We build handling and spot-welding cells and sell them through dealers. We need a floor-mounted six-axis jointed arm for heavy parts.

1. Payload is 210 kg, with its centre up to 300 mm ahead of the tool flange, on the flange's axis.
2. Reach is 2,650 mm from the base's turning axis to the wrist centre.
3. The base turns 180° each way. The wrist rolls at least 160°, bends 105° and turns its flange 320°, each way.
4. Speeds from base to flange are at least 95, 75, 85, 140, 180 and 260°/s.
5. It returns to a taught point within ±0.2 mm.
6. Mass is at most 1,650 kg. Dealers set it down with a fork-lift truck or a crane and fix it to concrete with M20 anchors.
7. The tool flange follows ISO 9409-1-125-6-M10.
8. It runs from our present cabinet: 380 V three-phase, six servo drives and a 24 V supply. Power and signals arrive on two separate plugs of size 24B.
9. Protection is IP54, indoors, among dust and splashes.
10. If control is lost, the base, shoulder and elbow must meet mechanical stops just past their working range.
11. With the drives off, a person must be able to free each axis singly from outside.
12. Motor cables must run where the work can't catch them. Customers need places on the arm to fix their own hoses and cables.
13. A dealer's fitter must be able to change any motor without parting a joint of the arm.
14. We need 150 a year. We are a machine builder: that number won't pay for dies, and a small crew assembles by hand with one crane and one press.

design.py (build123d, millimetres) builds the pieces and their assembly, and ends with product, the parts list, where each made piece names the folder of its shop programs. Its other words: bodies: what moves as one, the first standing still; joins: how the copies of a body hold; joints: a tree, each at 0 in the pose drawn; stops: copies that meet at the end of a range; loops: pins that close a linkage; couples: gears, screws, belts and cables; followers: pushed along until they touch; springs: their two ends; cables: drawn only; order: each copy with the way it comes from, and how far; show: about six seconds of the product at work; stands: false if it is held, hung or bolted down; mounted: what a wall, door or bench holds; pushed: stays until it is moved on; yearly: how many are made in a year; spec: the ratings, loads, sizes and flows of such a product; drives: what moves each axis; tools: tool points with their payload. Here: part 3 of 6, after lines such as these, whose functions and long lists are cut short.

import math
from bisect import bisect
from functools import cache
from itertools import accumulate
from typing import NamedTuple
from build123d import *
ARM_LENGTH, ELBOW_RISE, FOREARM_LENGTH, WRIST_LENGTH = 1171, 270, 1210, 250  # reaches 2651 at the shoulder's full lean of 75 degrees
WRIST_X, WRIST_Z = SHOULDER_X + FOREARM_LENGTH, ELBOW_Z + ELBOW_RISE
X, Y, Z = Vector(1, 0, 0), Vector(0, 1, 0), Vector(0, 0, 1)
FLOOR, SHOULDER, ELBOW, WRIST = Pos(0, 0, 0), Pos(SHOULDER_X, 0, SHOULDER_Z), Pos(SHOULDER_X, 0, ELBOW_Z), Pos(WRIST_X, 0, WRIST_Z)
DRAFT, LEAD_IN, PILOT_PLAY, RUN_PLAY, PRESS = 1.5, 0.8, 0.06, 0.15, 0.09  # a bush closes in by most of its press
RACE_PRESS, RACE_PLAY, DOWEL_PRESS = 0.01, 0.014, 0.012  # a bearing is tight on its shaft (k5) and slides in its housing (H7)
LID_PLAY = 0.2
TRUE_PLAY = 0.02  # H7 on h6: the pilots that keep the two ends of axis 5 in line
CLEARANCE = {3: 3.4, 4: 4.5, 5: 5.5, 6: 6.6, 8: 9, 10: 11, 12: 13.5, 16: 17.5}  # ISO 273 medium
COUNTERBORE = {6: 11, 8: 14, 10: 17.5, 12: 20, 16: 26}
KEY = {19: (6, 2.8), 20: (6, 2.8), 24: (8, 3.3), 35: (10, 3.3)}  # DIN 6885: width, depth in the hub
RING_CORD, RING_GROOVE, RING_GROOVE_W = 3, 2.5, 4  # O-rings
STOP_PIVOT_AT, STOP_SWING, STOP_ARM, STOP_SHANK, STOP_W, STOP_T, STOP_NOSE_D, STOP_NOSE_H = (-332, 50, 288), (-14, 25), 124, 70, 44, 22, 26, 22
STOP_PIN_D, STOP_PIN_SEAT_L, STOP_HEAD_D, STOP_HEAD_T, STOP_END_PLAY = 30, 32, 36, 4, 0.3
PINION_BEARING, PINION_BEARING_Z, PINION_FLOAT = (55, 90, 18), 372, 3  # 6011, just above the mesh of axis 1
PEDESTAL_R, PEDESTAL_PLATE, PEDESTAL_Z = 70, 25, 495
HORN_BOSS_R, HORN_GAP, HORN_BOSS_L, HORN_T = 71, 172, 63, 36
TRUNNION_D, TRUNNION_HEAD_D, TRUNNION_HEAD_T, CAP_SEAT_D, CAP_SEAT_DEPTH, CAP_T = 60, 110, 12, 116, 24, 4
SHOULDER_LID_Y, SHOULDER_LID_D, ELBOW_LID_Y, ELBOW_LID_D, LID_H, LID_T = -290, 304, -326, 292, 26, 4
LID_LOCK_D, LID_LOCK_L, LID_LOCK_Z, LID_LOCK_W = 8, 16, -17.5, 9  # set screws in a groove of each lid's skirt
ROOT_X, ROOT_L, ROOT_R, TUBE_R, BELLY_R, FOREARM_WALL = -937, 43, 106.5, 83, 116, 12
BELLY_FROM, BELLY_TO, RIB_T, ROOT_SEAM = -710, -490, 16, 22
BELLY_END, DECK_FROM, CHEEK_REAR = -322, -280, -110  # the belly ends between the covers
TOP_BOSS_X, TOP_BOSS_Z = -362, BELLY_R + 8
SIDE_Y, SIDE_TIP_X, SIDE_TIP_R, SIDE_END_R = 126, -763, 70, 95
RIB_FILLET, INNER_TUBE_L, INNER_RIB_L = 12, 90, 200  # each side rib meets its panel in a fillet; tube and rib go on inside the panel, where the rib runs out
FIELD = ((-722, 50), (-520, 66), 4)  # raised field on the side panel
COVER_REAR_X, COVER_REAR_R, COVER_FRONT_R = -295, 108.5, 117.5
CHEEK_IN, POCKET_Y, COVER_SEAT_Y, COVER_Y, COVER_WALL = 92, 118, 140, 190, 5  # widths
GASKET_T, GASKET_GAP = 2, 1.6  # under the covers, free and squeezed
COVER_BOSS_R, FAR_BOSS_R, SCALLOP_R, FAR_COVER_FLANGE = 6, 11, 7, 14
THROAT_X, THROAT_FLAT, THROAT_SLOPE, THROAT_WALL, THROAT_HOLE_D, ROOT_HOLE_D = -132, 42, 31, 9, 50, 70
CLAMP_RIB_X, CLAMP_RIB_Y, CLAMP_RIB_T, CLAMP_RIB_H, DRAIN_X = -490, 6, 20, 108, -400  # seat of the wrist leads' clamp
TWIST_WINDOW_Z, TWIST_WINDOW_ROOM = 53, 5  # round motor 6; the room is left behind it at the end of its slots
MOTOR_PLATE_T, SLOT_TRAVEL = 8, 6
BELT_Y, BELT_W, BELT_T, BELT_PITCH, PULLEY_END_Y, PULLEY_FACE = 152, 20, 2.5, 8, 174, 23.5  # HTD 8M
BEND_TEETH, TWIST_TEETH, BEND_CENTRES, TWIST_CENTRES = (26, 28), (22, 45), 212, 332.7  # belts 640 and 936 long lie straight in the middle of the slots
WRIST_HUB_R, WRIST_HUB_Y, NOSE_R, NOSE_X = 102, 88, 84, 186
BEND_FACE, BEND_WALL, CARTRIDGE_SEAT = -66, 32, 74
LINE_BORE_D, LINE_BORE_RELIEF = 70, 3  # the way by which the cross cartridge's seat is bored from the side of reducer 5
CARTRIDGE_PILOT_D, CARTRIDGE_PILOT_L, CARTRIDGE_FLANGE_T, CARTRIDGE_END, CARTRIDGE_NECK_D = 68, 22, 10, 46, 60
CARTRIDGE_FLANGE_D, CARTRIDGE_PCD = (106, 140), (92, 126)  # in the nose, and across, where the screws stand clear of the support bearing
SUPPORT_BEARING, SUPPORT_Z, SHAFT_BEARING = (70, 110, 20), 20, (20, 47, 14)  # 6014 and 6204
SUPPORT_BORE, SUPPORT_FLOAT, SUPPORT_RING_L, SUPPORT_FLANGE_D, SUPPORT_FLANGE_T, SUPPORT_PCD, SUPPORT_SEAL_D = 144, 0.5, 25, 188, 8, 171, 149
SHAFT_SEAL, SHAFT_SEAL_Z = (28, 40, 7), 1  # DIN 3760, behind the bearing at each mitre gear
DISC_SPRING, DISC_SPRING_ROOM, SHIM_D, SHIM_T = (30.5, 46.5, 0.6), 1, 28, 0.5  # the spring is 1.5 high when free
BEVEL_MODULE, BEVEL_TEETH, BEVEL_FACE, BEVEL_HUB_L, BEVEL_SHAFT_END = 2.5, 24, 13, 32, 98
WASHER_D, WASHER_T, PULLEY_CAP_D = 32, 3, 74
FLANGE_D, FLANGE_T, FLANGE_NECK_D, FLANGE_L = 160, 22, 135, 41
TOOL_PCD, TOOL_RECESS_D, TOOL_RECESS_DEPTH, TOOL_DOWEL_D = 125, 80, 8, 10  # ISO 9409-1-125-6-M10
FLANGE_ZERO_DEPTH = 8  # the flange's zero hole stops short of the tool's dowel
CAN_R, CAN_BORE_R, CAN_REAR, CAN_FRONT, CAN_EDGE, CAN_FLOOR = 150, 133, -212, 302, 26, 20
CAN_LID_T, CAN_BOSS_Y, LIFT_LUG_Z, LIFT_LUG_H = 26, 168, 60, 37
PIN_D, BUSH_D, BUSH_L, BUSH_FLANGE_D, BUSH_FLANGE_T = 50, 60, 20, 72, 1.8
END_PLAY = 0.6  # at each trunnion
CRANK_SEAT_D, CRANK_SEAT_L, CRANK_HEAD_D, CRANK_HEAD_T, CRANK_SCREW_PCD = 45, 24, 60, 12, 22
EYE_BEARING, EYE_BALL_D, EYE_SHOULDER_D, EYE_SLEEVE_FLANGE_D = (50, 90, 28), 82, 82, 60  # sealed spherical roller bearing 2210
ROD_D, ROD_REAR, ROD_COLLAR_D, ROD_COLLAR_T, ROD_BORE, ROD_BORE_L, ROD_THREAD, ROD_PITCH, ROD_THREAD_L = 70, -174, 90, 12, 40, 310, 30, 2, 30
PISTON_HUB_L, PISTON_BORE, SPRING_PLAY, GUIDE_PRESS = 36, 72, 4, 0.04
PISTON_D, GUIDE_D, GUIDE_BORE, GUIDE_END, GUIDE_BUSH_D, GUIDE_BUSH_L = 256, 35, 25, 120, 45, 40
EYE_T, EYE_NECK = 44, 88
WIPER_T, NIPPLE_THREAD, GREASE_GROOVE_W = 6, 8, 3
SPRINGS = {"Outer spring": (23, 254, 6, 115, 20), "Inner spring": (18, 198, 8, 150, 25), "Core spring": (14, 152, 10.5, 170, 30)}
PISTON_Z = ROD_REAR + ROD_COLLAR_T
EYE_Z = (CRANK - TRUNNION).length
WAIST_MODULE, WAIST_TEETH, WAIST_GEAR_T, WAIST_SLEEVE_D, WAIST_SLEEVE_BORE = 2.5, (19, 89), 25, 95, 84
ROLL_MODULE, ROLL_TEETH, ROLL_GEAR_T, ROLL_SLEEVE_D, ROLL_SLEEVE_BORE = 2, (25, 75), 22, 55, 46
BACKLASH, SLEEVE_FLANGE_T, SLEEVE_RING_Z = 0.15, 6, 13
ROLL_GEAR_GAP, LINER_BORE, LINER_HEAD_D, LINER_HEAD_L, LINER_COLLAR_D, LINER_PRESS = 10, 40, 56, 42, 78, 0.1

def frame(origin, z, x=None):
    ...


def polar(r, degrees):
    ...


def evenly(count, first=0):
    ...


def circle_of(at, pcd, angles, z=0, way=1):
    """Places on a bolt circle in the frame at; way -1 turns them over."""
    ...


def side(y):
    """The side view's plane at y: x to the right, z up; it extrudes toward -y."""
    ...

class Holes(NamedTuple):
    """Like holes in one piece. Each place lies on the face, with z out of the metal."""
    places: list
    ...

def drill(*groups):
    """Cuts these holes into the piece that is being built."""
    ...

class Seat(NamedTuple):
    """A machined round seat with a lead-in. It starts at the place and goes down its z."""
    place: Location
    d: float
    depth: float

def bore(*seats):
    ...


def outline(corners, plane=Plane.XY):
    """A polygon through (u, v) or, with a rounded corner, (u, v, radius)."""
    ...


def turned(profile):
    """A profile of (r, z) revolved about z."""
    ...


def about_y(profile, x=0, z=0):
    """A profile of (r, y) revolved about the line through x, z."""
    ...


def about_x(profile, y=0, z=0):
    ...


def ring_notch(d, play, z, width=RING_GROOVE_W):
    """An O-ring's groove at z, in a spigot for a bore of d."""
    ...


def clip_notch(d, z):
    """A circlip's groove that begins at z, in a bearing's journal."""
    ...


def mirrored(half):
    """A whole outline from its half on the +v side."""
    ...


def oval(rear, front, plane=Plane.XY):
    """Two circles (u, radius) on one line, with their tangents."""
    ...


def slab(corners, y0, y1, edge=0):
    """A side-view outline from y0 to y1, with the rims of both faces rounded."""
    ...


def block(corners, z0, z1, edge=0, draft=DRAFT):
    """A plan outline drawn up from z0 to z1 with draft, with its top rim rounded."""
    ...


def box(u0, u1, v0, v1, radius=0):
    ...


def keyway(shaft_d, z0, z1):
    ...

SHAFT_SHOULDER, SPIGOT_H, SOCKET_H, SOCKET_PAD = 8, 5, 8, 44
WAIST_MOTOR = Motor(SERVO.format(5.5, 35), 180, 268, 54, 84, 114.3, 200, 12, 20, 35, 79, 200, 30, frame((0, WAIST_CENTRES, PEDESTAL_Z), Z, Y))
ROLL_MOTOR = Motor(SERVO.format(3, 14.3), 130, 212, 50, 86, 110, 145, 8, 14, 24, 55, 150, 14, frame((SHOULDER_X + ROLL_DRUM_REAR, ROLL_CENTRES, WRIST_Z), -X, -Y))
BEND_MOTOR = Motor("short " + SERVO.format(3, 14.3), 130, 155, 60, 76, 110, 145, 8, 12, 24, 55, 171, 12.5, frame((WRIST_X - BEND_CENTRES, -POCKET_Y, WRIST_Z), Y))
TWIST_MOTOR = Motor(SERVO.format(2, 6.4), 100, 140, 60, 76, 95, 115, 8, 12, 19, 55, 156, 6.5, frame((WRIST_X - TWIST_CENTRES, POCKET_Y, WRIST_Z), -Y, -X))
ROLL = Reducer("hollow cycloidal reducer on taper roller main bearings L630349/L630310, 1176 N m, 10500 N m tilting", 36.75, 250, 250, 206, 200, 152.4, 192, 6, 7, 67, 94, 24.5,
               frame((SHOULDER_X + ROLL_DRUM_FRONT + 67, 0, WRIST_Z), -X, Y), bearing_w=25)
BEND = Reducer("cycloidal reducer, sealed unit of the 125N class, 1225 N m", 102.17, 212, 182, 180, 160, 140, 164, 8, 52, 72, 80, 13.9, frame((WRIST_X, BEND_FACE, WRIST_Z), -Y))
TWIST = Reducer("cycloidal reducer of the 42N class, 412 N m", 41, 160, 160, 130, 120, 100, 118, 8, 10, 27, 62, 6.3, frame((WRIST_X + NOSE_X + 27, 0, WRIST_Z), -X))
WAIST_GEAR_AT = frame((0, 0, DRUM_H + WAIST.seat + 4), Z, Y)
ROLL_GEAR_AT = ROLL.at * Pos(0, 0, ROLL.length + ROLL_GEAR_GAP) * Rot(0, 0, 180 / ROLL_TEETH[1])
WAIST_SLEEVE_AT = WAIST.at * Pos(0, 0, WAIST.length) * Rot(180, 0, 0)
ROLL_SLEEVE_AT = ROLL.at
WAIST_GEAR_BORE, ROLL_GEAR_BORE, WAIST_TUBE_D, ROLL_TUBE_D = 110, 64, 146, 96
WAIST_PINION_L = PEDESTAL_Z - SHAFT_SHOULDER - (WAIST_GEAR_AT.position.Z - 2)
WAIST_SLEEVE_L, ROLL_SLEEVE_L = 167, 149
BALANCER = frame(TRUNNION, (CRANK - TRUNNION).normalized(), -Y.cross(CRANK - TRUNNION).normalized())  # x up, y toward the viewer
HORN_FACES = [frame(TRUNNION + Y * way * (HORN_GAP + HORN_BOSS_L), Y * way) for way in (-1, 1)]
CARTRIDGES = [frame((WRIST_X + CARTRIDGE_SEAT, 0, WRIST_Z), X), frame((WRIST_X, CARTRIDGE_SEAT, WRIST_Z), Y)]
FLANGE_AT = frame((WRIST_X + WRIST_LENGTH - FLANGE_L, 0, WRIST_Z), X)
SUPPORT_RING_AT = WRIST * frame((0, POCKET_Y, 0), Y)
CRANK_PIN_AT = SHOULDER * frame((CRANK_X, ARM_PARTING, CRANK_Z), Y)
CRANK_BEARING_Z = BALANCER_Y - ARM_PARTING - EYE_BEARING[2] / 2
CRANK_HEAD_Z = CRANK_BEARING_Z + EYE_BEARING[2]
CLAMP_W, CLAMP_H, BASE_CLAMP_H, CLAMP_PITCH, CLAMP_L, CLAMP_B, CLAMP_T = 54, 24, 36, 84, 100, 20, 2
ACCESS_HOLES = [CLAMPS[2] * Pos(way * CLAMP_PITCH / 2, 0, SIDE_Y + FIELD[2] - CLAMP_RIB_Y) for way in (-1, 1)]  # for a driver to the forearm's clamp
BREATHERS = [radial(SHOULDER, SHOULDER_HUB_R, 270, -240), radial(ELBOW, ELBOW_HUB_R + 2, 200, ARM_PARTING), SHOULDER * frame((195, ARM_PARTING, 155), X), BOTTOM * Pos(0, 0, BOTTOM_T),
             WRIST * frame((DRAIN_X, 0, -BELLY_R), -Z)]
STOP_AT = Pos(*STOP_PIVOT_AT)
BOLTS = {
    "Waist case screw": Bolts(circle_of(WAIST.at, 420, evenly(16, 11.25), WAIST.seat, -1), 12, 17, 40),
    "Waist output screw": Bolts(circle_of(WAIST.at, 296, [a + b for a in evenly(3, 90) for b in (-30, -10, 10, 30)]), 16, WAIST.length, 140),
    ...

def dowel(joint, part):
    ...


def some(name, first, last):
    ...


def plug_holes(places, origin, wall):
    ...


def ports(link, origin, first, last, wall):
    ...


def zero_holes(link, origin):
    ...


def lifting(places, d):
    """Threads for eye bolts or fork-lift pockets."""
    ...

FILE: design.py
# ======================================================================== forearm
FOREARM_SEATS = {
    "roll": Seat(frame((ROOT_X, 0, 0), -X), ROLL.out_d, ROLL.at.position.X - WRIST_X - ROOT_X),
    "bend": Seat(frame((0, -POCKET_Y, 0), -Y), BEND.front_d, POCKET_Y - CHEEK_IN),
    "support": Seat(frame((0, POCKET_Y, 0), Y), SUPPORT_BORE, POCKET_Y - CHEEK_IN)}
FOREARM_HOLES = [BOLTS["Roll output screw"].tapped(WRIST), BOLTS["Bend case screw"].tapped(WRIST), BOLTS["Throat screw"].tapped(WRIST, THROAT_WALL),
                 BOLTS["Bend plate screw"].tapped(WRIST, 16), BOLTS["Twist plate screw"].tapped(WRIST, 16), BOLTS["Support screw"].tapped(WRIST),
                 plug_holes(ACCESS_HOLES, WRIST, 2 * FOREARM_WALL), some("Clamp screw", 4, 6).tapped(WRIST), plug_holes(BREATHERS[4:], WRIST, FOREARM_WALL + 1),
                 *[Holes([WRIST.inverse() * p * Pos(0, 0, GASKET_GAP) * Rot(180, 0, 0) for p in BOLTS[n].places], CLEARANCE[5], BOLTS[n].grip - GASKET_GAP, through=True)
                   for n in ("Cover front screw", "Cover rear screw")],
                 Holes([WRIST.inverse() * p for p in BOLTS["Far cover screw"].places[:4]], 5, COVER_SEAT_Y - CHEEK_IN, through=True),
                 some("Far cover screw", 0, 4).tapped(WRIST), some("Far cover screw", 4, 6).tapped(WRIST, COVER_SEAT_Y - SIDE_Y),
                 dowel("Roll", "output").cleared(WRIST), dowel("Bend", "case").cleared(WRIST), zero_holes("forearm", WRIST), lifting([Pos(TOP_BOSS_X, 0, TOP_BOSS_Z)], 8)]
POCKET, POCKET_R = mirrored([(-393, 42, 20), (-362, 78, 30), (-320, 87, 30), (-40, 87)]), 107


def cover_outline(y, inset=0):
    return oval((COVER_REAR_X, COVER_REAR_R - inset), (0, COVER_FRONT_R - inset), side(y))


def throat(shift, half_width):
    """The gap between the cheeks, swept by the wrist's nose."""
    x, back = THROAT_X + shift, math.tan(math.radians(THROAT_SLOPE)) * (130 - THROAT_FLAT)
    return slab(mirrored([(x, THROAT_FLAT, 8), (x - back, 130), (200, 130)]), -half_width, half_width)


@cache
def side_pocket(way):
    with BuildPart() as pocket:
        extrude(outline(POCKET, side(way * POCKET_Y)), amount=-way * 40)
        with BuildSketch(side(way * POCKET_Y)):
            Circle(POCKET_R)
        extrude(amount=-way * 40)
    return pocket.part


@cache
def forearm_skin():
    neck, seam, deck = ROOT_X + ROOT_L, ROOT_X + ROOT_SEAM, SIDE_END_R - 2
    cheek_r = COVER_FRONT_R + (COVER_REAR_R - COVER_FRONT_R) * CHEEK_REAR / COVER_REAR_X
    rib, rib_end = ROOT_R - 0.7, SIDE_TIP_X - SIDE_TIP_R + 1
    with BuildPart() as forearm:
        with BuildSketch(side(SIDE_Y)):
            add(oval((SIDE_TIP_X, SIDE_TIP_R), (COVER_REAR_X, SIDE_END_R)))
        extrude(amount=2 * SIDE_Y)
        fillet(forearm.faces().sort_by(Axis.Y)[0].edges() + forearm.faces().sort_by(Axis.Y)[-1].edges(), 7)
        add(slab(box(COVER_REAR_X, 0, -SIDE_END_R + 0.5, SIDE_END_R - 0.5), -SIDE_Y - 1, SIDE_Y + 1))
        add(about_x([(0, ROOT_X), (ROOT_R, ROOT_X, 2), (ROOT_R, seam - 1.5), (ROOT_R - 1.5, seam), (ROOT_R, seam + 1.5), (ROOT_R, neck, 3), (TUBE_R, neck, 10),
                     (TUBE_R, BELLY_FROM, 400), (BELLY_R, BELLY_TO, 200), (BELLY_R, BELLY_END, 30), (deck, DECK_FROM), (deck, THROAT_X), (0, THROAT_X)]))
        # four ribs along the tube, and the lifting boss on top
        add(slab(box(neck - 10, BELLY_TO - 20, -rib, rib), -RIB_T / 2, RIB_T / 2, 4))
        add(block(mirrored([(neck - 10, rib), (rib_end, rib, RIB_FILLET), (rib_end, rib + RIB_FILLET + 1), (SIDE_TIP_X, rib)]), -RIB_T / 2, RIB_T / 2, draft=0))
        add(Pos(TOP_BOSS_X, 0) * turned([(0, BELLY_R - 8), (13, BELLY_R - 8), (12, TOP_BOSS_Z, 3), (0, TOP_BOSS_Z)]))
        for way in (-1, 1):
            extrude(oval(*FIELD[:2], side(way * (SIDE_Y - 1))), amount=-way * (FIELD[2] + 1), taper=40)
            extrude(cover_outline(way * SIDE_Y), amount=-way * (COVER_SEAT_Y - SIDE_Y))
            extrude(oval((CHEEK_REAR, cheek_r), (0, COVER_FRONT_R), side(way * CHEEK_IN)), amount=-way * (SIDE_Y - CHEEK_IN + 1))
        add(slab(box(COVER_FRONT_R - 8, 142, -8, 8, 2), -CHEEK_IN - 20, -CHEEK_IN - 2))  # zero mark of axis 5
        add(throat(0, CHEEK_IN), mode=Mode.SUBTRACT)
    return forearm.part


@cache
def forearm_room():
    """The hollow with its motor windows."""
    neck, w = ROOT_X + ROOT_L, FOREARM_WALL
    tip = SIDE_TIP_X - SIDE_TIP_R + w
    rib = [(tip - w, TUBE_R - w), (tip + INNER_TUBE_L, TUBE_R - w), (tip + INNER_RIB_L, SIDE_Y - w), (tip + INNER_RIB_L, SIDE_Y), (tip - w, SIDE_Y)]
    with BuildPart() as room:
        extrude(oval((SIDE_TIP_X, SIDE_TIP_R - w), (-490, SIDE_END_R - w - 11), side(SIDE_Y - w)), amount=2 * (SIDE_Y - w))
        add(about_x([(0, tip - w), (TUBE_R, tip - w), (TUBE_R, tip + INNER_TUBE_L, 6), (0, tip + INNER_TUBE_L)]), mode=Mode.SUBTRACT)
        add([block([(x, way * y) for x, y in rib], -RIB_T / 2, RIB_T / 2, draft=0) for way in (-1, 1)], mode=Mode.SUBTRACT)
        add(about_x([(0, ROOT_X - 1), (45, ROOT_X - 1), (45, ROOT_X + 24), (ROOT_HOLE_D / 2, ROOT_X + 24), (ROOT_HOLE_D / 2, neck), (TUBE_R - w, neck, 10), (TUBE_R - w, BELLY_FROM, 400),
                     (BELLY_R - w, BELLY_TO, 200), (BELLY_R - w, BELLY_END - 4, 20), (SIDE_END_R - w - 2, DECK_FROM - 4), (0, DECK_FROM - 4)]))
        add(slab(mirrored([(-490, SIDE_END_R - w - 12), (COVER_REAR_X, SIDE_END_R - w + 2), (THROAT_X, SIDE_END_R - w + 2)]), -POCKET_Y + 16, POCKET_Y - 16))
        add(throat(-THROAT_WALL, SIDE_Y), mode=Mode.SUBTRACT)
        add(slab(box(CLAMP_RIB_X - CLAMP_RIB_T / 2, CLAMP_RIB_X + CLAMP_RIB_T / 2, -CLAMP_RIB_H / 2, CLAMP_RIB_H / 2, 4), -SIDE_Y, CLAMP_RIB_Y), mode=Mode.SUBTRACT)
        extrude(outline(box(-CHEEK_IN, CLAMP_RIB_Y - w, -CLAMP_W / 2 - 5, CLAMP_W / 2 + 5, 10), Plane.YZ.offset(CLAMP_RIB_X)), amount=CLAMP_RIB_T, both=True)
        add(about_x([(0, THROAT_X - 20), (THROAT_HOLE_D / 2, THROAT_X - 20), (THROAT_HOLE_D / 2, THROAT_X + 1), (0, THROAT_X + 1)]))
        add(slab(mirrored([(-360, 35, 10), (-BEND_CENTRES - 73, 35), (-BEND_CENTRES - 73, 68, 10), (-BEND_CENTRES + 70, 68, 10)]), -COVER_SEAT_Y - 5, -CHEEK_IN - 2))
        add(slab(box(-TWIST_CENTRES - (TWIST_MOTOR.size + SLOT_TRAVEL) / 2 - TWIST_WINDOW_ROOM, -160, -TWIST_WINDOW_Z, TWIST_WINDOW_Z, 10), CHEEK_IN + 2, COVER_SEAT_Y + 5))
    return room.part


def make_forearm():
    with BuildPart() as forearm:
        add(forearm_skin())
        add([forearm_room(), side_pocket(-1), side_pocket(1)], mode=Mode.SUBTRACT)
        bore(*FOREARM_SEATS.values())
        drill(*FOREARM_HOLES)
    return forearm.part


COVER_HOLES = [some("Cover front screw", 0, 4).tapped(WRIST), some("Cover rear screw", 0, 2).tapped(WRIST)]
COVER_RIM = -COVER_SEAT_Y - GASKET_GAP
COVER_SPOTS = [(p.position.X, p.position.Z) for holes in COVER_HOLES for p in holes.places]
FAR_COVER_HOLES = [Holes([frame((x, COVER_RIM - FAR_COVER_FLANGE, z), -Y) for x, z in COVER_SPOTS], CLEARANCE[6], FAR_COVER_FLANGE, through=True)]


@cache
def cover_skin():
    with BuildPart() as cover:
        extrude(cover_outline(COVER_RIM), amount=COVER_Y + COVER_RIM, taper=1)
        fillet(cover.faces().sort_by(Axis.Y)[0].edges(), 9)
    return cover.part


@cache
def far_cover_skin():
    """The same with a scallop for each screw's head."""
    floor = COVER_RIM - FAR_COVER_FLANGE
    with BuildPart() as cover:
        add(cover_skin())
        add([about_y([(0, floor), (SCALLOP_R, floor, 1), (SCALLOP_R + 1, -COVER_Y), (0, -COVER_Y)], x, z) for x, z in COVER_SPOTS], mode=Mode.SUBTRACT)
    return cover.part


@cache
def cover_room(boss_r):
    """The hollow over the belt, between six screw bosses."""
    with BuildPart() as room:
        extrude(cover_outline(COVER_RIM, COVER_WALL), amount=COVER_Y - COVER_WALL + COVER_RIM, taper=DRAFT)
        fillet(room.faces().sort_by(Axis.Y)[0].edges(), 5)
        boss = [(0, COVER_RIM), (boss_r, COVER_RIM), (boss_r + 1.5, -COVER_Y), (0, -COVER_Y)]
        add([about_y(boss, x, z) for x, z in COVER_SPOTS], mode=Mode.SUBTRACT)
    return room.part


def make_side_cover():
    with BuildPart() as cover:
        add(cover_skin())
        add(cover_room(COVER_BOSS_R), mode=Mode.SUBTRACT)
        drill(*COVER_HOLES)
    return cover.part


def make_far_cover():
    with BuildPart() as cover:
        add(far_cover_skin())
        add(cover_room(FAR_BOSS_R), mode=Mode.SUBTRACT)
        drill(*FAR_COVER_HOLES)
    return cover.part


def make_cover_gasket():
    with BuildPart() as gasket:
        with BuildSketch():
            add(oval((COVER_REAR_X, COVER_REAR_R), (0, COVER_FRONT_R)))
            add(oval((COVER_REAR_X, COVER_REAR_R - 13), (0, POCKET_R)), mode=Mode.SUBTRACT)
            with Locations(*COVER_SPOTS):
                Circle(CLEARANCE[6] / 2, mode=Mode.SUBTRACT)
        extrude(amount=GASKET_T)
    return gasket.part


# ======================================================================== wrist
WRIST_SEATS = {
    "bend relief": Seat(frame((0, -WRIST_HUB_Y, 0), -Y), BEND.front_d + 4, WRIST_HUB_Y + BEND_FACE - 5),
    "bend": Seat(frame((0, BEND_FACE - 5, 0), -Y), BEND.out_d, 5),
    "bend way": Seat(frame((0, BEND_FACE, 0), -Y), LINE_BORE_D, BEND_WALL + 1),
    "cross": Seat(frame((0, CARTRIDGE_SEAT - CARTRIDGE_PILOT_L, 0), -Y), CARTRIDGE_PILOT_D, CARTRIDGE_PILOT_L - LINE_BORE_RELIEF),
    "cross flange": Seat(frame((0, WRIST_HUB_Y, 0), Y), CARTRIDGE_FLANGE_D[1] + 4, WRIST_HUB_Y - CARTRIDGE_SEAT),
    "cross mouth": Seat(WRIST.inverse() * CARTRIDGES[1], CARTRIDGE_PILOT_D + 4, LINE_BORE_RELIEF),
    "cross lead-in": Seat(WRIST.inverse() * CARTRIDGES[1] * Pos(0, 0, -LINE_BORE_RELIEF), CARTRIDGE_PILOT_D, 2 * LEAD_IN),
    "twist": Seat(frame((NOSE_X, 0, 0), X), TWIST.pilot_d, 37),
    "nose flange": Seat(frame((NOSE_X - 37, 0, 0), X), CARTRIDGE_FLANGE_D[0] + 14, NOSE_X - 37 - CARTRIDGE_SEAT),
    "nose": Seat(WRIST.inverse() * CARTRIDGES[0], CARTRIDGE_PILOT_D, CARTRIDGE_PILOT_L + 1)}
WRIST_ROOM_R = 80
WRIST_HOLES = [BOLTS["Bend output screw"].tapped(WRIST), BOLTS["Cartridge screw"].tapped(WRIST), BOLTS["Twist case screw"].tapped(WRIST), ports("wrist", WRIST, 0, 4, 25),
               dowel("Bend", "output").cleared(WRIST), dowel("Twist", "case").cleared(WRIST), zero_holes("wrist", WRIST)]


@cache
def wrist_skin():
    with BuildPart() as wrist:
        add(about_y([(0, -WRIST_HUB_Y), (WRIST_HUB_R - 2, -WRIST_HUB_Y, 3), (WRIST_HUB_R, 0), (WRIST_HUB_R - 2, WRIST_HUB_Y, 3), (0, WRIST_HUB_Y)]))
        add(about_x([(0, 0), (NOSE_R - 1, 0), (NOSE_R - 1, NOSE_X - 26), (NOSE_R, NOSE_X - 20), (NOSE_R, NOSE_X, 2), (0, NOSE_X)]))
        add(about_x([(0, -WRIST_HUB_R - 2), (11, -WRIST_HUB_R - 2), (12, -WRIST_HUB_R + 8), (0, -WRIST_HUB_R + 8)], y=6))
        add(slab(box(150, 166, -15, 15, 3), -NOSE_R - 6, -NOSE_R + 10))  # zero mark of axis 5
    return wrist.part


@cache
def wrist_room():
    """The grease room of the bevel pair."""
    wall = CARTRIDGE_SEAT - CARTRIDGE_PILOT_L
    with BuildPart() as room:
        add(about_y([(0, BEND_FACE + BEND_WALL), (WRIST_ROOM_R, BEND_FACE + BEND_WALL, 8), (WRIST_ROOM_R, wall, 8), (0, wall)]))
        split(bisect_by=Plane.YZ.offset(wall), keep=Keep.BOTTOM)
    return room.part


def make_wrist_body():
    with BuildPart() as wrist:
        add(wrist_skin())
        add(wrist_room(), mode=Mode.SUBTRACT)
        bore(*WRIST_SEATS.values())
        drill(*WRIST_HOLES)
    return wrist.part


def chamfered(corners, size=LEAD_IN):
    """A turned profile in which each corner marked True is broken by a chamfer."""
    out = []
    for before, c, after in zip(corners[-1:] + corners, corners, corners[1:] + corners[:1]):
        if len(c) > 2 and c[2] is True:
            out += [tuple(Vector(*c[:2]) + (Vector(*n[:2]) - Vector(*c[:2])).normalized() * size)[:2] for n in (before, after)]
        else:
            out.append(c)
    return out


FLANGE_PILOT = FLANGE_L - (WRIST_LENGTH - NOSE_X - TWIST.seat)
FLANGE_PROFILE = chamfered([(0, FLANGE_PILOT), (TWIST.out_d / 2, FLANGE_PILOT), (TWIST.out_d / 2, 0, True), (FLANGE_NECK_D / 2, 0, True), (FLANGE_NECK_D / 2, FLANGE_L - FLANGE_T, 2),
                            (FLANGE_D / 2, FLANGE_L - FLANGE_T, True), (FLANGE_D / 2, FLANGE_L, True), (TOOL_RECESS_D / 2, FLANGE_L, True),
                            (TOOL_RECESS_D / 2, FLANGE_L - TOOL_RECESS_DEPTH), (0, FLANGE_L - TOOL_RECESS_DEPTH)])
FLANGE_HOLES = [BOLTS["Flange screw"].cleared(FLANGE_AT, FLANGE_L - TOOL_RECESS_DEPTH - FLANGE_PILOT),
                Holes(circle_of(FLOOR, TOOL_PCD, evenly(6, 30), FLANGE_L), 10, 14, tapped=True),
                Holes(circle_of(FLOOR, TOOL_PCD, [0], FLANGE_L), TOOL_DOWEL_D, 12, reamed=True),
                dowel("Twist", "output").cleared(FLANGE_AT), zero_holes("flange", FLANGE_AT)._replace(depth=FLANGE_ZERO_DEPTH)]


def make_tool_flange():
    with BuildPart() as flange:
        add(turned(FLANGE_PROFILE))
        drill(*FLANGE_HOLES)
    return flange.part


def cartridge_profile(k):
    """The bearing at the gear takes its thrust on a shoulder, with the shaft seal behind it; the other slides, and a disc spring presses it outward.
    Cartridge 0 lies in the nose; cartridge 1 lies across, and carries the support bearing."""
    (_, race_d, width), (journal_d, _, support_w) = SHAFT_BEARING, SUPPORT_BEARING
    race, journal, start, end = (race_d + RACE_PLAY) / 2, (journal_d + RACE_PRESS) / 2, -CARTRIDGE_PILOT_L, CARTRIDGE_END
    pilot, flange, land, spring = (CARTRIDGE_PILOT_D - TRUE_PLAY) / 2, CARTRIDGE_FLANGE_D[k] / 2, (DISC_SPRING[0] - 0.5) / 2, end - width - DISC_SPRING_ROOM
    neck = [[(CARTRIDGE_NECK_D / 2, CARTRIDGE_FLANGE_T), (CARTRIDGE_NECK_D / 2, end, True)],
            [(journal + 4, CARTRIDGE_FLANGE_T), (journal + 4, SUPPORT_Z), (journal, SUPPORT_Z), *clip_notch(journal_d, SUPPORT_Z + support_w), (journal, end, True)]][k]
    return chamfered([(race, start, True), (pilot, start, True), *ring_notch(CARTRIDGE_PILOT_D, TRUE_PLAY, start / 2), (pilot, 0), (flange, 0, True), (flange, CARTRIDGE_FLANGE_T, True), *neck,
                      (race, end, True), (race, spring), (land, spring), (land, SHAFT_SEAL_Z), (SHAFT_SEAL[1] / 2, SHAFT_SEAL_Z), (SHAFT_SEAL[1] / 2, start + width, True), (race, start + width)])


CARTRIDGE_HOLES = [some("Cartridge screw", 6 * k, 6 * k + 6).cleared(at) for k, at in enumerate(CARTRIDGES)]


def make_cartridge(k):
    with BuildPart() as cartridge:
        add(turned(cartridge_profile(k)))
        drill(CARTRIDGE_HOLES[k])
    return cartridge.part


# The support ring floats in the far cheek until its screws are tightened, so that the bearing centres it on the axis of reducer 5
SUPPORT_SEAT_R, SUPPORT_SPIGOT_R = (SUPPORT_BEARING[1] + RACE_PLAY) / 2, SUPPORT_BORE / 2 - SUPPORT_FLOAT
SUPPORT_PROFILE = chamfered([(SUPPORT_SEAT_R, -SUPPORT_RING_L, True), (SUPPORT_SPIGOT_R, -SUPPORT_RING_L, True), (SUPPORT_SPIGOT_R, 0), (SUPPORT_FLANGE_D / 2, 0, True),
                             (SUPPORT_FLANGE_D / 2, SUPPORT_FLANGE_T, True), (SUPPORT_SEAT_R, SUPPORT_FLANGE_T, True)])
SUPPORT_HOLES = BOLTS["Support screw"].cleared(SUPPORT_RING_AT)
SUPPORT_GROOVE = (SUPPORT_SEAL_D / 2 - 0.5, SUPPORT_SEAL_D / 2 + RING_GROOVE_W + 0.5)


def make_support_ring():
    with BuildPart() as ring:
        add(turned(SUPPORT_PROFILE))
        add(ring_groove(*SUPPORT_GROOVE, 0, RING_GROOVE), mode=Mode.SUBTRACT)
        drill(SUPPORT_HOLES)
    return ring.part


SHAFT_START = -CARTRIDGE_PILOT_L - BEVEL_HUB_L + 1
SHAFT_KEY_L = 22
SHAFT_KEYS = [SHAFT_START + 4, BEVEL_SHAFT_END - 4 - SHAFT_KEY_L]
SHAFT_HOLES = [some("Bevel screw", 0, 1).tapped(CARTRIDGES[0]), BOLTS["Twist input screw"].tapped(CARTRIDGES[0])]

def bevel_shaft_profile():
    r, width = (SHAFT_BEARING[0] + RACE_PRESS) / 2, SHAFT_BEARING[2]
    hub, collar, first, second = (SHAFT_BEARING[0] - PILOT_PLAY / 2) / 2, SHAFT_SEAL[0] / 2, -CARTRIDGE_PILOT_L, CARTRIDGE_END
    return chamfered([(0, SHAFT_START), (hub, SHAFT_START, True), (hub, first - 1), (r, first), (r, first + width), (collar, first + width, True), (collar, second - width, True), (r, second - width),
                      (r, second), (hub, second + 1), (hub, BEVEL_SHAFT_END, True), (0, BEVEL_SHAFT_END)])


def make_bevel_shaft():
    d = SHAFT_BEARING[0]
    with BuildPart() as shaft:
        add(turned(bevel_shaft_profile()))
        with BuildSketch(Plane.YZ.offset(d / 2 - 3.5)):
            with Locations(*[(0, z + SHAFT_KEY_L / 2) for z in SHAFT_KEYS]):
                SlotOverall(SHAFT_KEY_L, KEY[d][0], rotation=90)
        extrude(amount=5, mode=Mode.SUBTRACT)
        drill(*SHAFT_HOLES)
    return shaft.part


# ======================================================================== gears and pulleys
def half_tooth(module, teeth, r):
    """Half the angle (degrees) that a 20 degree involute tooth takes up at radius r."""
    base = module * teeth / 2 * math.cos(math.radians(20))
    involute = lambda a: math.tan(a) - a
    return math.degrees((math.pi * module / 2 - BACKLASH / 2) / (module * teeth) + involute(math.radians(20)) - involute(math.acos(min(base / r, 1))))


def tooth_gap(module, teeth):
    """The gap that follows the tooth on +x."""
    pitch = module * teeth / 2
    root, tip = pitch - 1.25 * module, pitch + 1.1 * module
    start = max(root, pitch * math.cos(math.radians(20)))
    radii = [start + (tip - start) * (k / 4) ** 1.4 for k in range(5)]
    edge = lambda r, way: polar(r, 180 / teeth + way * (180 / teeth - half_tooth(module, teeth, r)))
    with BuildSketch() as gap:
        with BuildLine():
            for way in (-1, 1):
                Spline(*[edge(r, way) for r in radii])
                if start > root:
                    Line(edge(root, way), edge(start, way))
            for r in (root, tip):
                ThreePointArc(edge(r, -1), edge(r, 0), edge(r, 1))
        make_face()
    return gap.sketch


def cut_teeth(module, teeth, z0, z1):
    """Hobs the piece that is being built between z0 and z1."""
    with BuildPart(mode=Mode.PRIVATE) as gap:
        extrude(Pos(0, 0, z0) * tooth_gap(module, teeth), amount=z1 - z0, dir=Z)
    with PolarLocations(0, teeth):
        add(gap.part, mode=Mode.SUBTRACT)


def tip_radius(module, teeth):
    return module * (teeth / 2 + 1)


WAIST_PINION_FACE, ROLL_PINION_L, ROLL_PINION_FACE = WAIST_GEAR_T + 5, ROLL_MOTOR.shaft_l - SHAFT_SHOULDER + 1, ROLL_GEAR_T + 4
KEYED_L, WAIST_PINION_BORE_L = 50, WAIST_MOTOR.shaft_l - SHAFT_SHOULDER + 1


PINION_HUB_D, PINION_NECK_D, PINION_SHOULDER = 62, 40, PEDESTAL_Z - SHAFT_SHOULDER - PINION_BEARING_Z - PINION_BEARING[2]
PINION_CLIP = PINION_SHOULDER + PINION_BEARING[2]
KEYWAY_RUN_OUT = Holes([frame((PINION_HUB_D / 2, 0, KEYED_L + 3), X)], 12, (PINION_HUB_D - WAIST_MOTOR.shaft_d) / 2 + 2, through=True)


def waist_pinion_profile():
    bore_r, deep, end, tip = WAIST_MOTOR.shaft_d / 2, WAIST_PINION_BORE_L, WAIST_PINION_L, tip_radius(WAIST_MODULE, WAIST_TEETH[0])
    seat, hole, sink = deep - 1 + BOLTS["Waist pinion screw"].grip, CLEARANCE[10] / 2, COUNTERBORE[10] / 2
    hub, journal, neck = PINION_HUB_D / 2, (PINION_BEARING[0] + RACE_PRESS) / 2, PINION_NECK_D / 2
    return chamfered([(bore_r, 0, True), (hub, 0, True), (hub, PINION_SHOULDER), (journal, PINION_SHOULDER), *clip_notch(PINION_BEARING[0], PINION_CLIP), (journal, PINION_CLIP + 6, True),
                      (neck, PINION_CLIP + 6), (neck, end - WAIST_PINION_FACE), (tip, end - WAIST_PINION_FACE), (tip, end), (sink, end), (sink, seat), (hole, seat), (hole, deep), (bore_r, deep)])


def make_waist_pinion():
    with BuildPart() as pinion:
        add(turned(waist_pinion_profile()))
        cut_teeth(WAIST_MODULE, WAIST_TEETH[0], WAIST_PINION_L - WAIST_PINION_FACE, WAIST_PINION_L)
        add(keyway(WAIST_MOTOR.shaft_d, 0, KEYED_L), mode=Mode.SUBTRACT)
        drill(KEYWAY_RUN_OUT)
    return pinion.part


def roll_pinion_profile():
    bore_r, end, tip = ROLL_MOTOR.shaft_d / 2, ROLL_PINION_L, tip_radius(ROLL_MODULE, ROLL_TEETH[0])
    return chamfered([(bore_r, 0, True), (20, 0, True), (20, end - ROLL_PINION_FACE), (tip, end - ROLL_PINION_FACE), (tip, end), (bore_r, end, True)])


def make_roll_pinion():
    with BuildPart() as pinion:
        add(turned(roll_pinion_profile()))
        cut_teeth(ROLL_MODULE, ROLL_TEETH[0], ROLL_PINION_L - ROLL_PINION_FACE, ROLL_PINION_L)
        add(keyway(ROLL_MOTOR.shaft_d, 0, ROLL_PINION_L), mode=Mode.SUBTRACT)
    return pinion.part


CENTRE_GEARS = {"Waist": (WAIST_MODULE, WAIST_TEETH[1], WAIST_GEAR_T, WAIST_GEAR_BORE, [BOLTS["Waist gear screw"].cleared(WAIST_GEAR_AT)]),
                "Roll": (ROLL_MODULE, ROLL_TEETH[1], ROLL_GEAR_T, ROLL_GEAR_BORE, [BOLTS["Roll gear screw"].cleared(ROLL_GEAR_AT)])}


def centre_gear_profile(joint):
    module, teeth, thick, bore_d, _ = CENTRE_GEARS[joint]
    return chamfered([(bore_d / 2, 0, True), (tip_radius(module, teeth), 0), (tip_radius(module, teeth), thick), (bore_d / 2, thick, True)])


def make_centre_gear(joint):
    module, teeth, thick, _, holes = CENTRE_GEARS[joint]
    with BuildPart() as gear:
        add(turned(centre_gear_profile(joint)))
        cut_teeth(module, teeth, 0, thick)
        drill(*holes)
    return gear.part


GROOVE_R, GROOVE_DEPTH, GROOVE_FLARE, TOOTH_TIP_R, PULLEY_FLANGE_T = 2.65, 3.6, 9, 0.9, 2.5  # ISO 13050 H8M
MOTOR_PULLEY_L = PULLEY_END_Y - POCKET_Y - SHAFT_SHOULDER
PULLEYS = {"Bend motor pulley": (BEND_TEETH[0], BEND_MOTOR.shaft_d, MOTOR_PULLEY_L), "Bend pulley": (BEND_TEETH[1], 24, PULLEY_FACE + PULLEY_FLANGE_T),
           "Twist motor pulley": (TWIST_TEETH[0], TWIST_MOTOR.shaft_d, MOTOR_PULLEY_L), "Cross pulley": (TWIST_TEETH[1], SHAFT_BEARING[0], PULLEY_END_Y - CARTRIDGE_SEAT - CARTRIDGE_END)}


def pulley_radius(teeth):
    return round(teeth * BELT_PITCH / math.pi / 2 - 0.686, 2)  # the HTD 8M pitch line lies 0.686 outside the pulley


def pulley_profile(name):
    teeth, bore_d, length = PULLEYS[name]
    r, flange = pulley_radius(teeth), length - PULLEY_FACE - PULLEY_FLANGE_T
    hub = [(bore_d / 2 + 4, 0), (bore_d / 2 + 4, 3), (20, 3, True), (20, flange)] if flange else []
    return chamfered([(bore_d / 2, 0, True), *hub, (round(r) + 4, flange), (round(r) + 4, length - PULLEY_FACE), (r, length - PULLEY_FACE), (r, length), (bore_d / 2, length, True)])


def belt_groove(teeth, inset=0):
    """The groove on +x, from one tooth's tip round its root to the next; with an inset, the line that far inside it."""
    r = pulley_radius(teeth)
    root, along, across = Vector(r - GROOVE_DEPTH + GROOVE_R, 0), Vector(*polar(1, GROOVE_FLARE)), Vector(*polar(1, GROOVE_FLARE + 90))
    foot = root + across * (GROOVE_R + TOOTH_TIP_R)
    tip = foot + along * (math.sqrt((r - TOOTH_TIP_R) ** 2 - foot.dot(across) ** 2) - foot.dot(along))
    out, reach = tip.normalized(), TOOTH_TIP_R + inset
    upper = [tip + out * reach, tip + (out - across).normalized() * reach, tip - across * reach, root + across * (GROOVE_R - inset)]
    lower = [Vector(p.X, -p.Y) for p in upper[::-1]]
    return [Edge.make_three_point_arc(*upper[:3]), Edge.make_line(*upper[2:]), Edge.make_three_point_arc(upper[3], root - X * (GROOVE_R - inset), lower[0]),
            Edge.make_line(*lower[:2]), Edge.make_three_point_arc(*lower[1:])]


def make_pulley(name):
    teeth, bore_d, length = PULLEYS[name]
    groove = belt_groove(teeth)
    start, end = groove[0] @ 0, groove[-1] @ 1
    with BuildPart() as pulley:
        add(turned(pulley_profile(name)))
        with BuildSketch(Plane.XY.offset(length)):
            with PolarLocations(0, teeth):
                add(Face(Wire([*groove, *Wire.make_polygon([end, end + X, start + X, start], close=False).edges()])))
        extrude(amount=PULLEY_FACE, dir=-Z, mode=Mode.SUBTRACT)
        add(keyway(bore_d, 0, length), mode=Mode.SUBTRACT)
    return pulley.part


def make_belt(teeth, centres):
    small, large = (pulley_radius(t) for t in teeth)
    with BuildPart() as belt:
        with BuildSketch():
            add(oval((-centres, small + BELT_T), (0, large + BELT_T)))
            add(oval((-centres, small), (0, large)), mode=Mode.SUBTRACT)
        extrude(amount=BELT_W)
    return belt.part


def make_mitre_gear():
    """z = 0 is the bearing's face, under the shim that sets the mesh; the cone's apex lies on +z, at the wrist centre."""
    m, apex = BEVEL_MODULE, Vector(0, 0, CARTRIDGE_SEAT - CARTRIDGE_PILOT_L)
    cone, virtual = m * BEVEL_TEETH / 2 * math.sqrt(2), BEVEL_TEETH * math.sqrt(2)
    along, out, inner = Vector(1, 0, -1).normalized(), Vector(1, 0, 1).normalized(), 1 - BEVEL_FACE / cone
    point = lambda high, wide, share: apex + (along * cone + out * high + Y * wide) * share
    heights = [-1.5 * m, -0.6 * m, 0, 0.5 * m, m]
    flank = [(h, (cone + h) * math.radians(half_tooth(m, virtual, cone + h)) - 0.08) for h in heights]
    ends = [Wire.make_polygon([point(h, w, s) for h, w in flank] + [point(h, -w, s) for h, w in flank[::-1]]) for s in (1, inner)]
    heel, toe = point(-1.25 * m, 0, 1), point(-1.25 * m, 0, inner)
    r = SHAFT_BEARING[0] / 2
    with BuildPart() as gear:
        add(turned([(r, SHIM_T), (r + 4, SHIM_T), (r + 4, 2), (22, 2), (22, heel.Z - heel.X + 22), (heel.X, heel.Z), (toe.X, toe.Z), (WASHER_D / 2 + 0.5, toe.Z), (WASHER_D / 2 + 0.5, BEVEL_HUB_L), (r, BEVEL_HUB_L)]))
        with PolarLocations(0, BEVEL_TEETH, start_angle=90 / BEVEL_TEETH):
            add(Solid.make_loft(ends, ruled=True))
        add(keyway(2 * r, 0, BEVEL_HUB_L), mode=Mode.SUBTRACT)
    return gear.part


def sleeve_profile(d, bore_d, length, flange_d, rings):
    """A cable sleeve: flange below z = 0, tube above, with a groove for each O-ring."""
    r, grooves = d / 2, [c for z in rings for c in ring_notch(d, 0, z)]
    return chamfered([(bore_d / 2, -SLEEVE_FLANGE_T, True), (flange_d / 2, -SLEEVE_FLANGE_T, True), (flange_d / 2, 0), (r, 0), *grooves, (r, length, True), (bore_d / 2, length, True)])


WAIST_SLEEVE_RINGS = [SLEEVE_RING_Z, WAIST_SLEEVE_L - 8]
SLEEVES = {"Waist": (sleeve_profile(WAIST_SLEEVE_D, WAIST_SLEEVE_BORE, WAIST_SLEEVE_L, 134, WAIST_SLEEVE_RINGS), [BOLTS["Waist sleeve screw"].cleared(WAIST_SLEEVE_AT)]),
           "Roll": (sleeve_profile(ROLL_SLEEVE_D, ROLL_SLEEVE_BORE, ROLL_SLEEVE_L, 84, [SLEEVE_RING_Z]), [BOLTS["Roll sleeve screw"].cleared(ROLL_SLEEVE_AT)])}


def liner_profile():
    """Lines the sleeve of axis 4 and the forearm's cast bore for the twisting leads; its collar lies shut in behind that bore."""
    r, bore_r, head, collar = (ROLL_SLEEVE_BORE + LINER_PRESS) / 2, LINER_BORE / 2, LINER_HEAD_D / 2, LINER_COLLAR_D / 2
    seat, mouth, end = -SLEEVE_FLANGE_T, -SLEEVE_FLANGE_T - LINER_HEAD_L, ROLL_SLEEVE_L
    return chamfered([(bore_r, end, True), (bore_r, mouth + 14, 20), (head - 3, mouth), (head, mouth, True), (head, seat - 11), (collar, seat - 11, True), (collar, seat - 7, True),
                      (head, seat - 7), (head, seat), (r, seat), (r, end, True)])


def make_sleeve(joint):
    profile, holes = SLEEVES[joint]
    with BuildPart() as sleeve:
        add(turned(profile))
        drill(*holes)
    return sleeve.part


# ======================================================================== balancer
CAN_MOUTH = CAN_FRONT - CAN_LID_T
CAN_SPIGOT_D, CAN_SPIGOT_L, GUIDE_RING_D = 2 * CAN_BORE_R + 2, 6, 80
CAN_SEATS = {"lid": Seat(Pos(0, 0, CAN_MOUTH), CAN_SPIGOT_D, CAN_SPIGOT_L + 4), "guide": Seat(frame((0, 0, CAN_REAR), -Z), GUIDE_D, CAN_FLOOR),
             "near": Seat(frame((0, CAN_BOSS_Y, 0), Y), BUSH_D, CAN_BOSS_Y - CAN_BORE_R + 8), "far": Seat(frame((0, -CAN_BOSS_Y, 0), -Y), BUSH_D, CAN_BOSS_Y - CAN_BORE_R + 8)}
CAN_HOLES = [BOLTS["Can screw"].tapped(BALANCER), Holes([frame((CAN_R + LIFT_LUG_H, 0, LIFT_LUG_Z), X)], 16, 26, tapped=True)]


@cache
def can_skin():
    with BuildPart() as can:
        add(turned([(0, CAN_REAR), (CAN_R, CAN_REAR, CAN_EDGE), (CAN_R, CAN_MOUTH), (0, CAN_MOUTH)]))
        add(about_y([(0, -CAN_BOSS_Y), (46, -CAN_BOSS_Y, 3), (56, -CAN_R + 20), (56, CAN_R - 20), (46, CAN_BOSS_Y, 3), (0, CAN_BOSS_Y)]))
        add(about_x([(0, CAN_R - 16), (62, CAN_R - 16), (62, CAN_R - 14), (37, CAN_R + 2, 24), (28, CAN_R + LIFT_LUG_H, 23), (0, CAN_R + LIFT_LUG_H)], z=LIFT_LUG_Z))
    return can.part


@cache
def can_room():
    return turned([(0, CAN_REAR + CAN_FLOOR), (CAN_BORE_R - 2, CAN_REAR + CAN_FLOOR, 12), (CAN_BORE_R - 2, CAN_MOUTH + 1), (0, CAN_MOUTH + 1)])


def make_balancer_can():
    with BuildPart() as can:
        add(can_skin())
        add(can_room(), mode=Mode.SUBTRACT)
        bore(*CAN_SEATS.values())
        drill(*CAN_HOLES)
    return can.part


CAN_LID_AT = BALANCER * Pos(0, 0, CAN_MOUTH)
CAN_LID_HOLES = [BOLTS["Can screw"].cleared(CAN_LID_AT, CAN_LID_T)]
CAN_LID_PROFILE = chamfered([(GUIDE_RING_D / 2, 0, True), (CAN_BORE_R - 4, 0), (CAN_BORE_R - 4, -CAN_SPIGOT_L), ((CAN_SPIGOT_D - 2 * PILOT_PLAY) / 2, -CAN_SPIGOT_L, True),
                             ((CAN_SPIGOT_D - 2 * PILOT_PLAY) / 2, 0), (CAN_R, 0), (CAN_R, CAN_LID_T, True), (GUIDE_RING_D / 2, CAN_LID_T, True)])


def make_can_lid():
    with BuildPart() as lid:
        add(turned(CAN_LID_PROFILE))
        drill(*CAN_LID_HOLES)
    return lid.part


def bush_profile(bore_d, d, length, flange_d, flange_t):
    """A flanged bronze bush, pressed in from -z; its flange lies below z = 0."""
    r = (d + PRESS) / 2
    return chamfered([(bore_d / 2, -flange_t, True), (flange_d / 2, -flange_t), (flange_d / 2, 0), (r, 0), (r, length, True), (bore_d / 2, length, True)], 0.5)


def lid_profile(d):
    """A hub lid: its face at z = 0, its skirt below, with a groove for the set screws and one for the O-ring."""
    r = (d - LID_PLAY) / 2
    return chamfered([(0, -LID_T), (r - LID_SKIRT_T, -LID_T), (r - LID_SKIRT_T, -LID_H), (r, -LID_H, True), *ring_notch(d, LID_PLAY, LID_LOCK_Z, LID_LOCK_W), *ring_notch(d, LID_PLAY, LID_RING_Z),
                      (r, 0, True), (0, 0)])


def piston_profile():
    """A step for each spring, which centres it by its bore."""
    seats = [sizes[-1] for sizes in SPRINGS.values()] + [PISTON_HUB_L]
    radii = [(outer - SPRING_PLAY) / 2 - wire for wire, outer, *_ in SPRINGS.values()]
    stairs = [c for r, low, high in zip(radii, seats, seats[1:]) for c in ((r, low), (r, high, True))]
    return chamfered([(PISTON_BORE / 2, 0, True), (PISTON_D / 2, 0, True), (PISTON_D / 2, seats[0], True), *stairs, (PISTON_BORE / 2, PISTON_HUB_L, True)])


def crank_pin_profile():
    """z = 0 at the lug's face. Three screws draw the head down on the eye's bearing and its sleeve, and these on the lug, with 120 kN:
    the joint would open at 1400 N m, and the balancer's pull asks 610. The tip stays clear of the seat's floor."""
    shank, head, tip, top = (CRANK_SEAT_D - TRUE_PLAY) / 2, CRANK_HEAD_D / 2, 1 - CRANK_SEAT_L, CRANK_HEAD_Z + CRANK_HEAD_T
    return chamfered([(0, tip), (shank, tip, True), (shank, CRANK_HEAD_Z), (head, CRANK_HEAD_Z, True), (head, top, True), (0, top)])


def eye_sleeve_profile():
    """z = 0 at the lug's face. Pressed into the eye's bearing, it stands it off the lug, and ends short of the pin's head."""
    bore_r, r, flange, end = CRANK_SEAT_D / 2, (EYE_BEARING[0] + RACE_PRESS) / 2, EYE_SLEEVE_FLANGE_D / 2, CRANK_HEAD_Z - 1
    return chamfered([(bore_r, 0, True), (flange, 0, True), (flange, CRANK_BEARING_Z, True), (r, CRANK_BEARING_Z), (r, end, True), (bore_r, end, True)], 0.5)


def stop_pin_profile():
    """z = 0 at the slot's floor. Its screw draws it down on the floor of its seat, so that the lever stays free under its head."""
    shank, head, under = (STOP_PIN_D - PILOT_PLAY) / 2, STOP_HEAD_D / 2, STOP_T - STOP_HEAD_T
    return chamfered([(0, -STOP_PIN_SEAT_L), (shank, -STOP_PIN_SEAT_L, True), (shank, under), (head, under), (head, STOP_T, True), (0, STOP_T)])


SKIRT_T, LID_SKIRT_T, LID_RING_Z, CAP_SPIGOT_L, CAP_SPIGOT_R = 6, 11, -6.5, 10, (CAP_SEAT_D - LID_PLAY) / 2
ROD_SHOULDER = EYE_Z - EYE_NECK
TRUNNION_PIN_L = HORN_GAP + HORN_BOSS_L - CAP_SEAT_DEPTH - (CAN_BOSS_Y + BUSH_FLANGE_T + END_PLAY)
TURNED = {
    "Pivot bush": bush_profile(PIN_D, BUSH_D, BUSH_L, BUSH_FLANGE_D, BUSH_FLANGE_T),
    "Guide ring": bush_profile(ROD_D, GUIDE_RING_D, CAN_LID_T - WIPER_T, 90, 4),
    "Guide bush": bush_profile(GUIDE_D, GUIDE_BUSH_D, GUIDE_BUSH_L, 52, 3),
    "Shoulder lid": lid_profile(SHOULDER_LID_D),
    "Elbow lid": lid_profile(ELBOW_LID_D),
    "Trunnion cap": chamfered([(0, CAP_T), (HORN_BOSS_R, CAP_T, True), (HORN_BOSS_R, 0), (CAP_SPIGOT_R, 0), *ring_notch(CAP_SEAT_D, LID_PLAY, -CAP_SPIGOT_L / 2)[::-1],
                               (CAP_SPIGOT_R, -CAP_SPIGOT_L, True), (CAP_SPIGOT_R - SKIRT_T, -CAP_SPIGOT_L), (CAP_SPIGOT_R - SKIRT_T, 0), (0, 0)]),
    "Piston": piston_profile(),
    "Guide tube": chamfered([(GUIDE_BORE / 2, 0, True), ((GUIDE_D + GUIDE_PRESS) / 2, 0, True), ((GUIDE_D + GUIDE_PRESS) / 2, CAN_FLOOR), (20, CAN_FLOOR), (20, CAN_FLOOR + 6), ((GUIDE_D - 2 * RUN_PLAY) / 2, CAN_FLOOR + 6),
                             ((GUIDE_D - 2 * RUN_PLAY) / 2, GUIDE_END - CAN_REAR, True), (GUIDE_BORE / 2, GUIDE_END - CAN_REAR, True)]),
    "Rod": chamfered([(GUIDE_BUSH_D / 2, ROD_REAR, True), (ROD_COLLAR_D / 2, ROD_REAR, True), (ROD_COLLAR_D / 2, PISTON_Z), ((PISTON_BORE + PRESS) / 2, PISTON_Z),
                      ((PISTON_BORE + PRESS) / 2, PISTON_Z + PISTON_HUB_L), ((ROD_D - RUN_PLAY) / 2, PISTON_Z + PISTON_HUB_L + 4),
                      ((ROD_D - RUN_PLAY) / 2, ROD_SHOULDER, True), (ROD_THREAD / 2 - 1.5, ROD_SHOULDER), (ROD_THREAD / 2 - 1.5, ROD_SHOULDER + 5), (ROD_THREAD / 2, ROD_SHOULDER + 5),
                      (ROD_THREAD / 2, ROD_SHOULDER + ROD_THREAD_L - 1.5), (ROD_THREAD / 2 - 1.5, ROD_SHOULDER + ROD_THREAD_L), (0, ROD_SHOULDER + ROD_THREAD_L), (0, ROD_REAR + ROD_BORE_L),
                      (ROD_BORE / 2, ROD_REAR + ROD_BORE_L), (ROD_BORE / 2, ROD_REAR + GUIDE_BUSH_L + 2), (GUIDE_BUSH_D / 2, ROD_REAR + GUIDE_BUSH_L + 2)]),
    "Crank pin": crank_pin_profile(),
    "Eye sleeve": eye_sleeve_profile(),
    "Sleeve liner": liner_profile(),
    "Stop pin": stop_pin_profile(),
}
# in place of its breather the guide tube takes a jack screw that holds the rod out while it is pinned or unpinned
END_THREADS = {"Guide tube": [Holes([Rot(180, 0, 0)], 27, 30, tapped=True, through=True, pitch=2)]}
PLAIN_HOLES = {"Guide tube": [Holes([frame((20, 0, CAN_FLOOR + 3), X)], 3, 9, through=True)],  # the can breathes through the tube
               "Crank pin": [BOLTS["Crank screw"].cleared(CRANK_PIN_AT)], "Stop pin": [BOLTS["Stop screw"].cleared(STOP_AT, STOP_PIN_SEAT_L + STOP_T)]}
TRUNNION_PIN_AT = [f * Pos(0, 0, -CAP_SEAT_DEPTH) for f in HORN_FACES]
TRUNNION_PIN_HOLES = [some("Trunnion screw", 0, 4).cleared(TRUNNION_PIN_AT[0])]
# from a nipple under the cap, grease runs down the pin and across it into a groove in the middle of the bush
TRUNNION_JOURNAL_R, TRUNNION_TIP, TRUNNION_GROOVE = (PIN_D - RUN_PLAY) / 2, -TRUNNION_PIN_L - 26, -TRUNNION_PIN_L - 12
NIPPLE_AT = Pos(0, 0, TRUNNION_HEAD_T)
GREASE_WAY = [Holes([NIPPLE_AT], NIPPLE_THREAD - 1, TRUNNION_HEAD_T - TRUNNION_GROOVE + 2), Holes([NIPPLE_AT], NIPPLE_THREAD, 8, tapped=True, pitch=1),
              Holes([frame((TRUNNION_JOURNAL_R, 0, TRUNNION_GROOVE), X)], GREASE_GROOVE_W - 0.5, PIN_D / 2 - 2)]
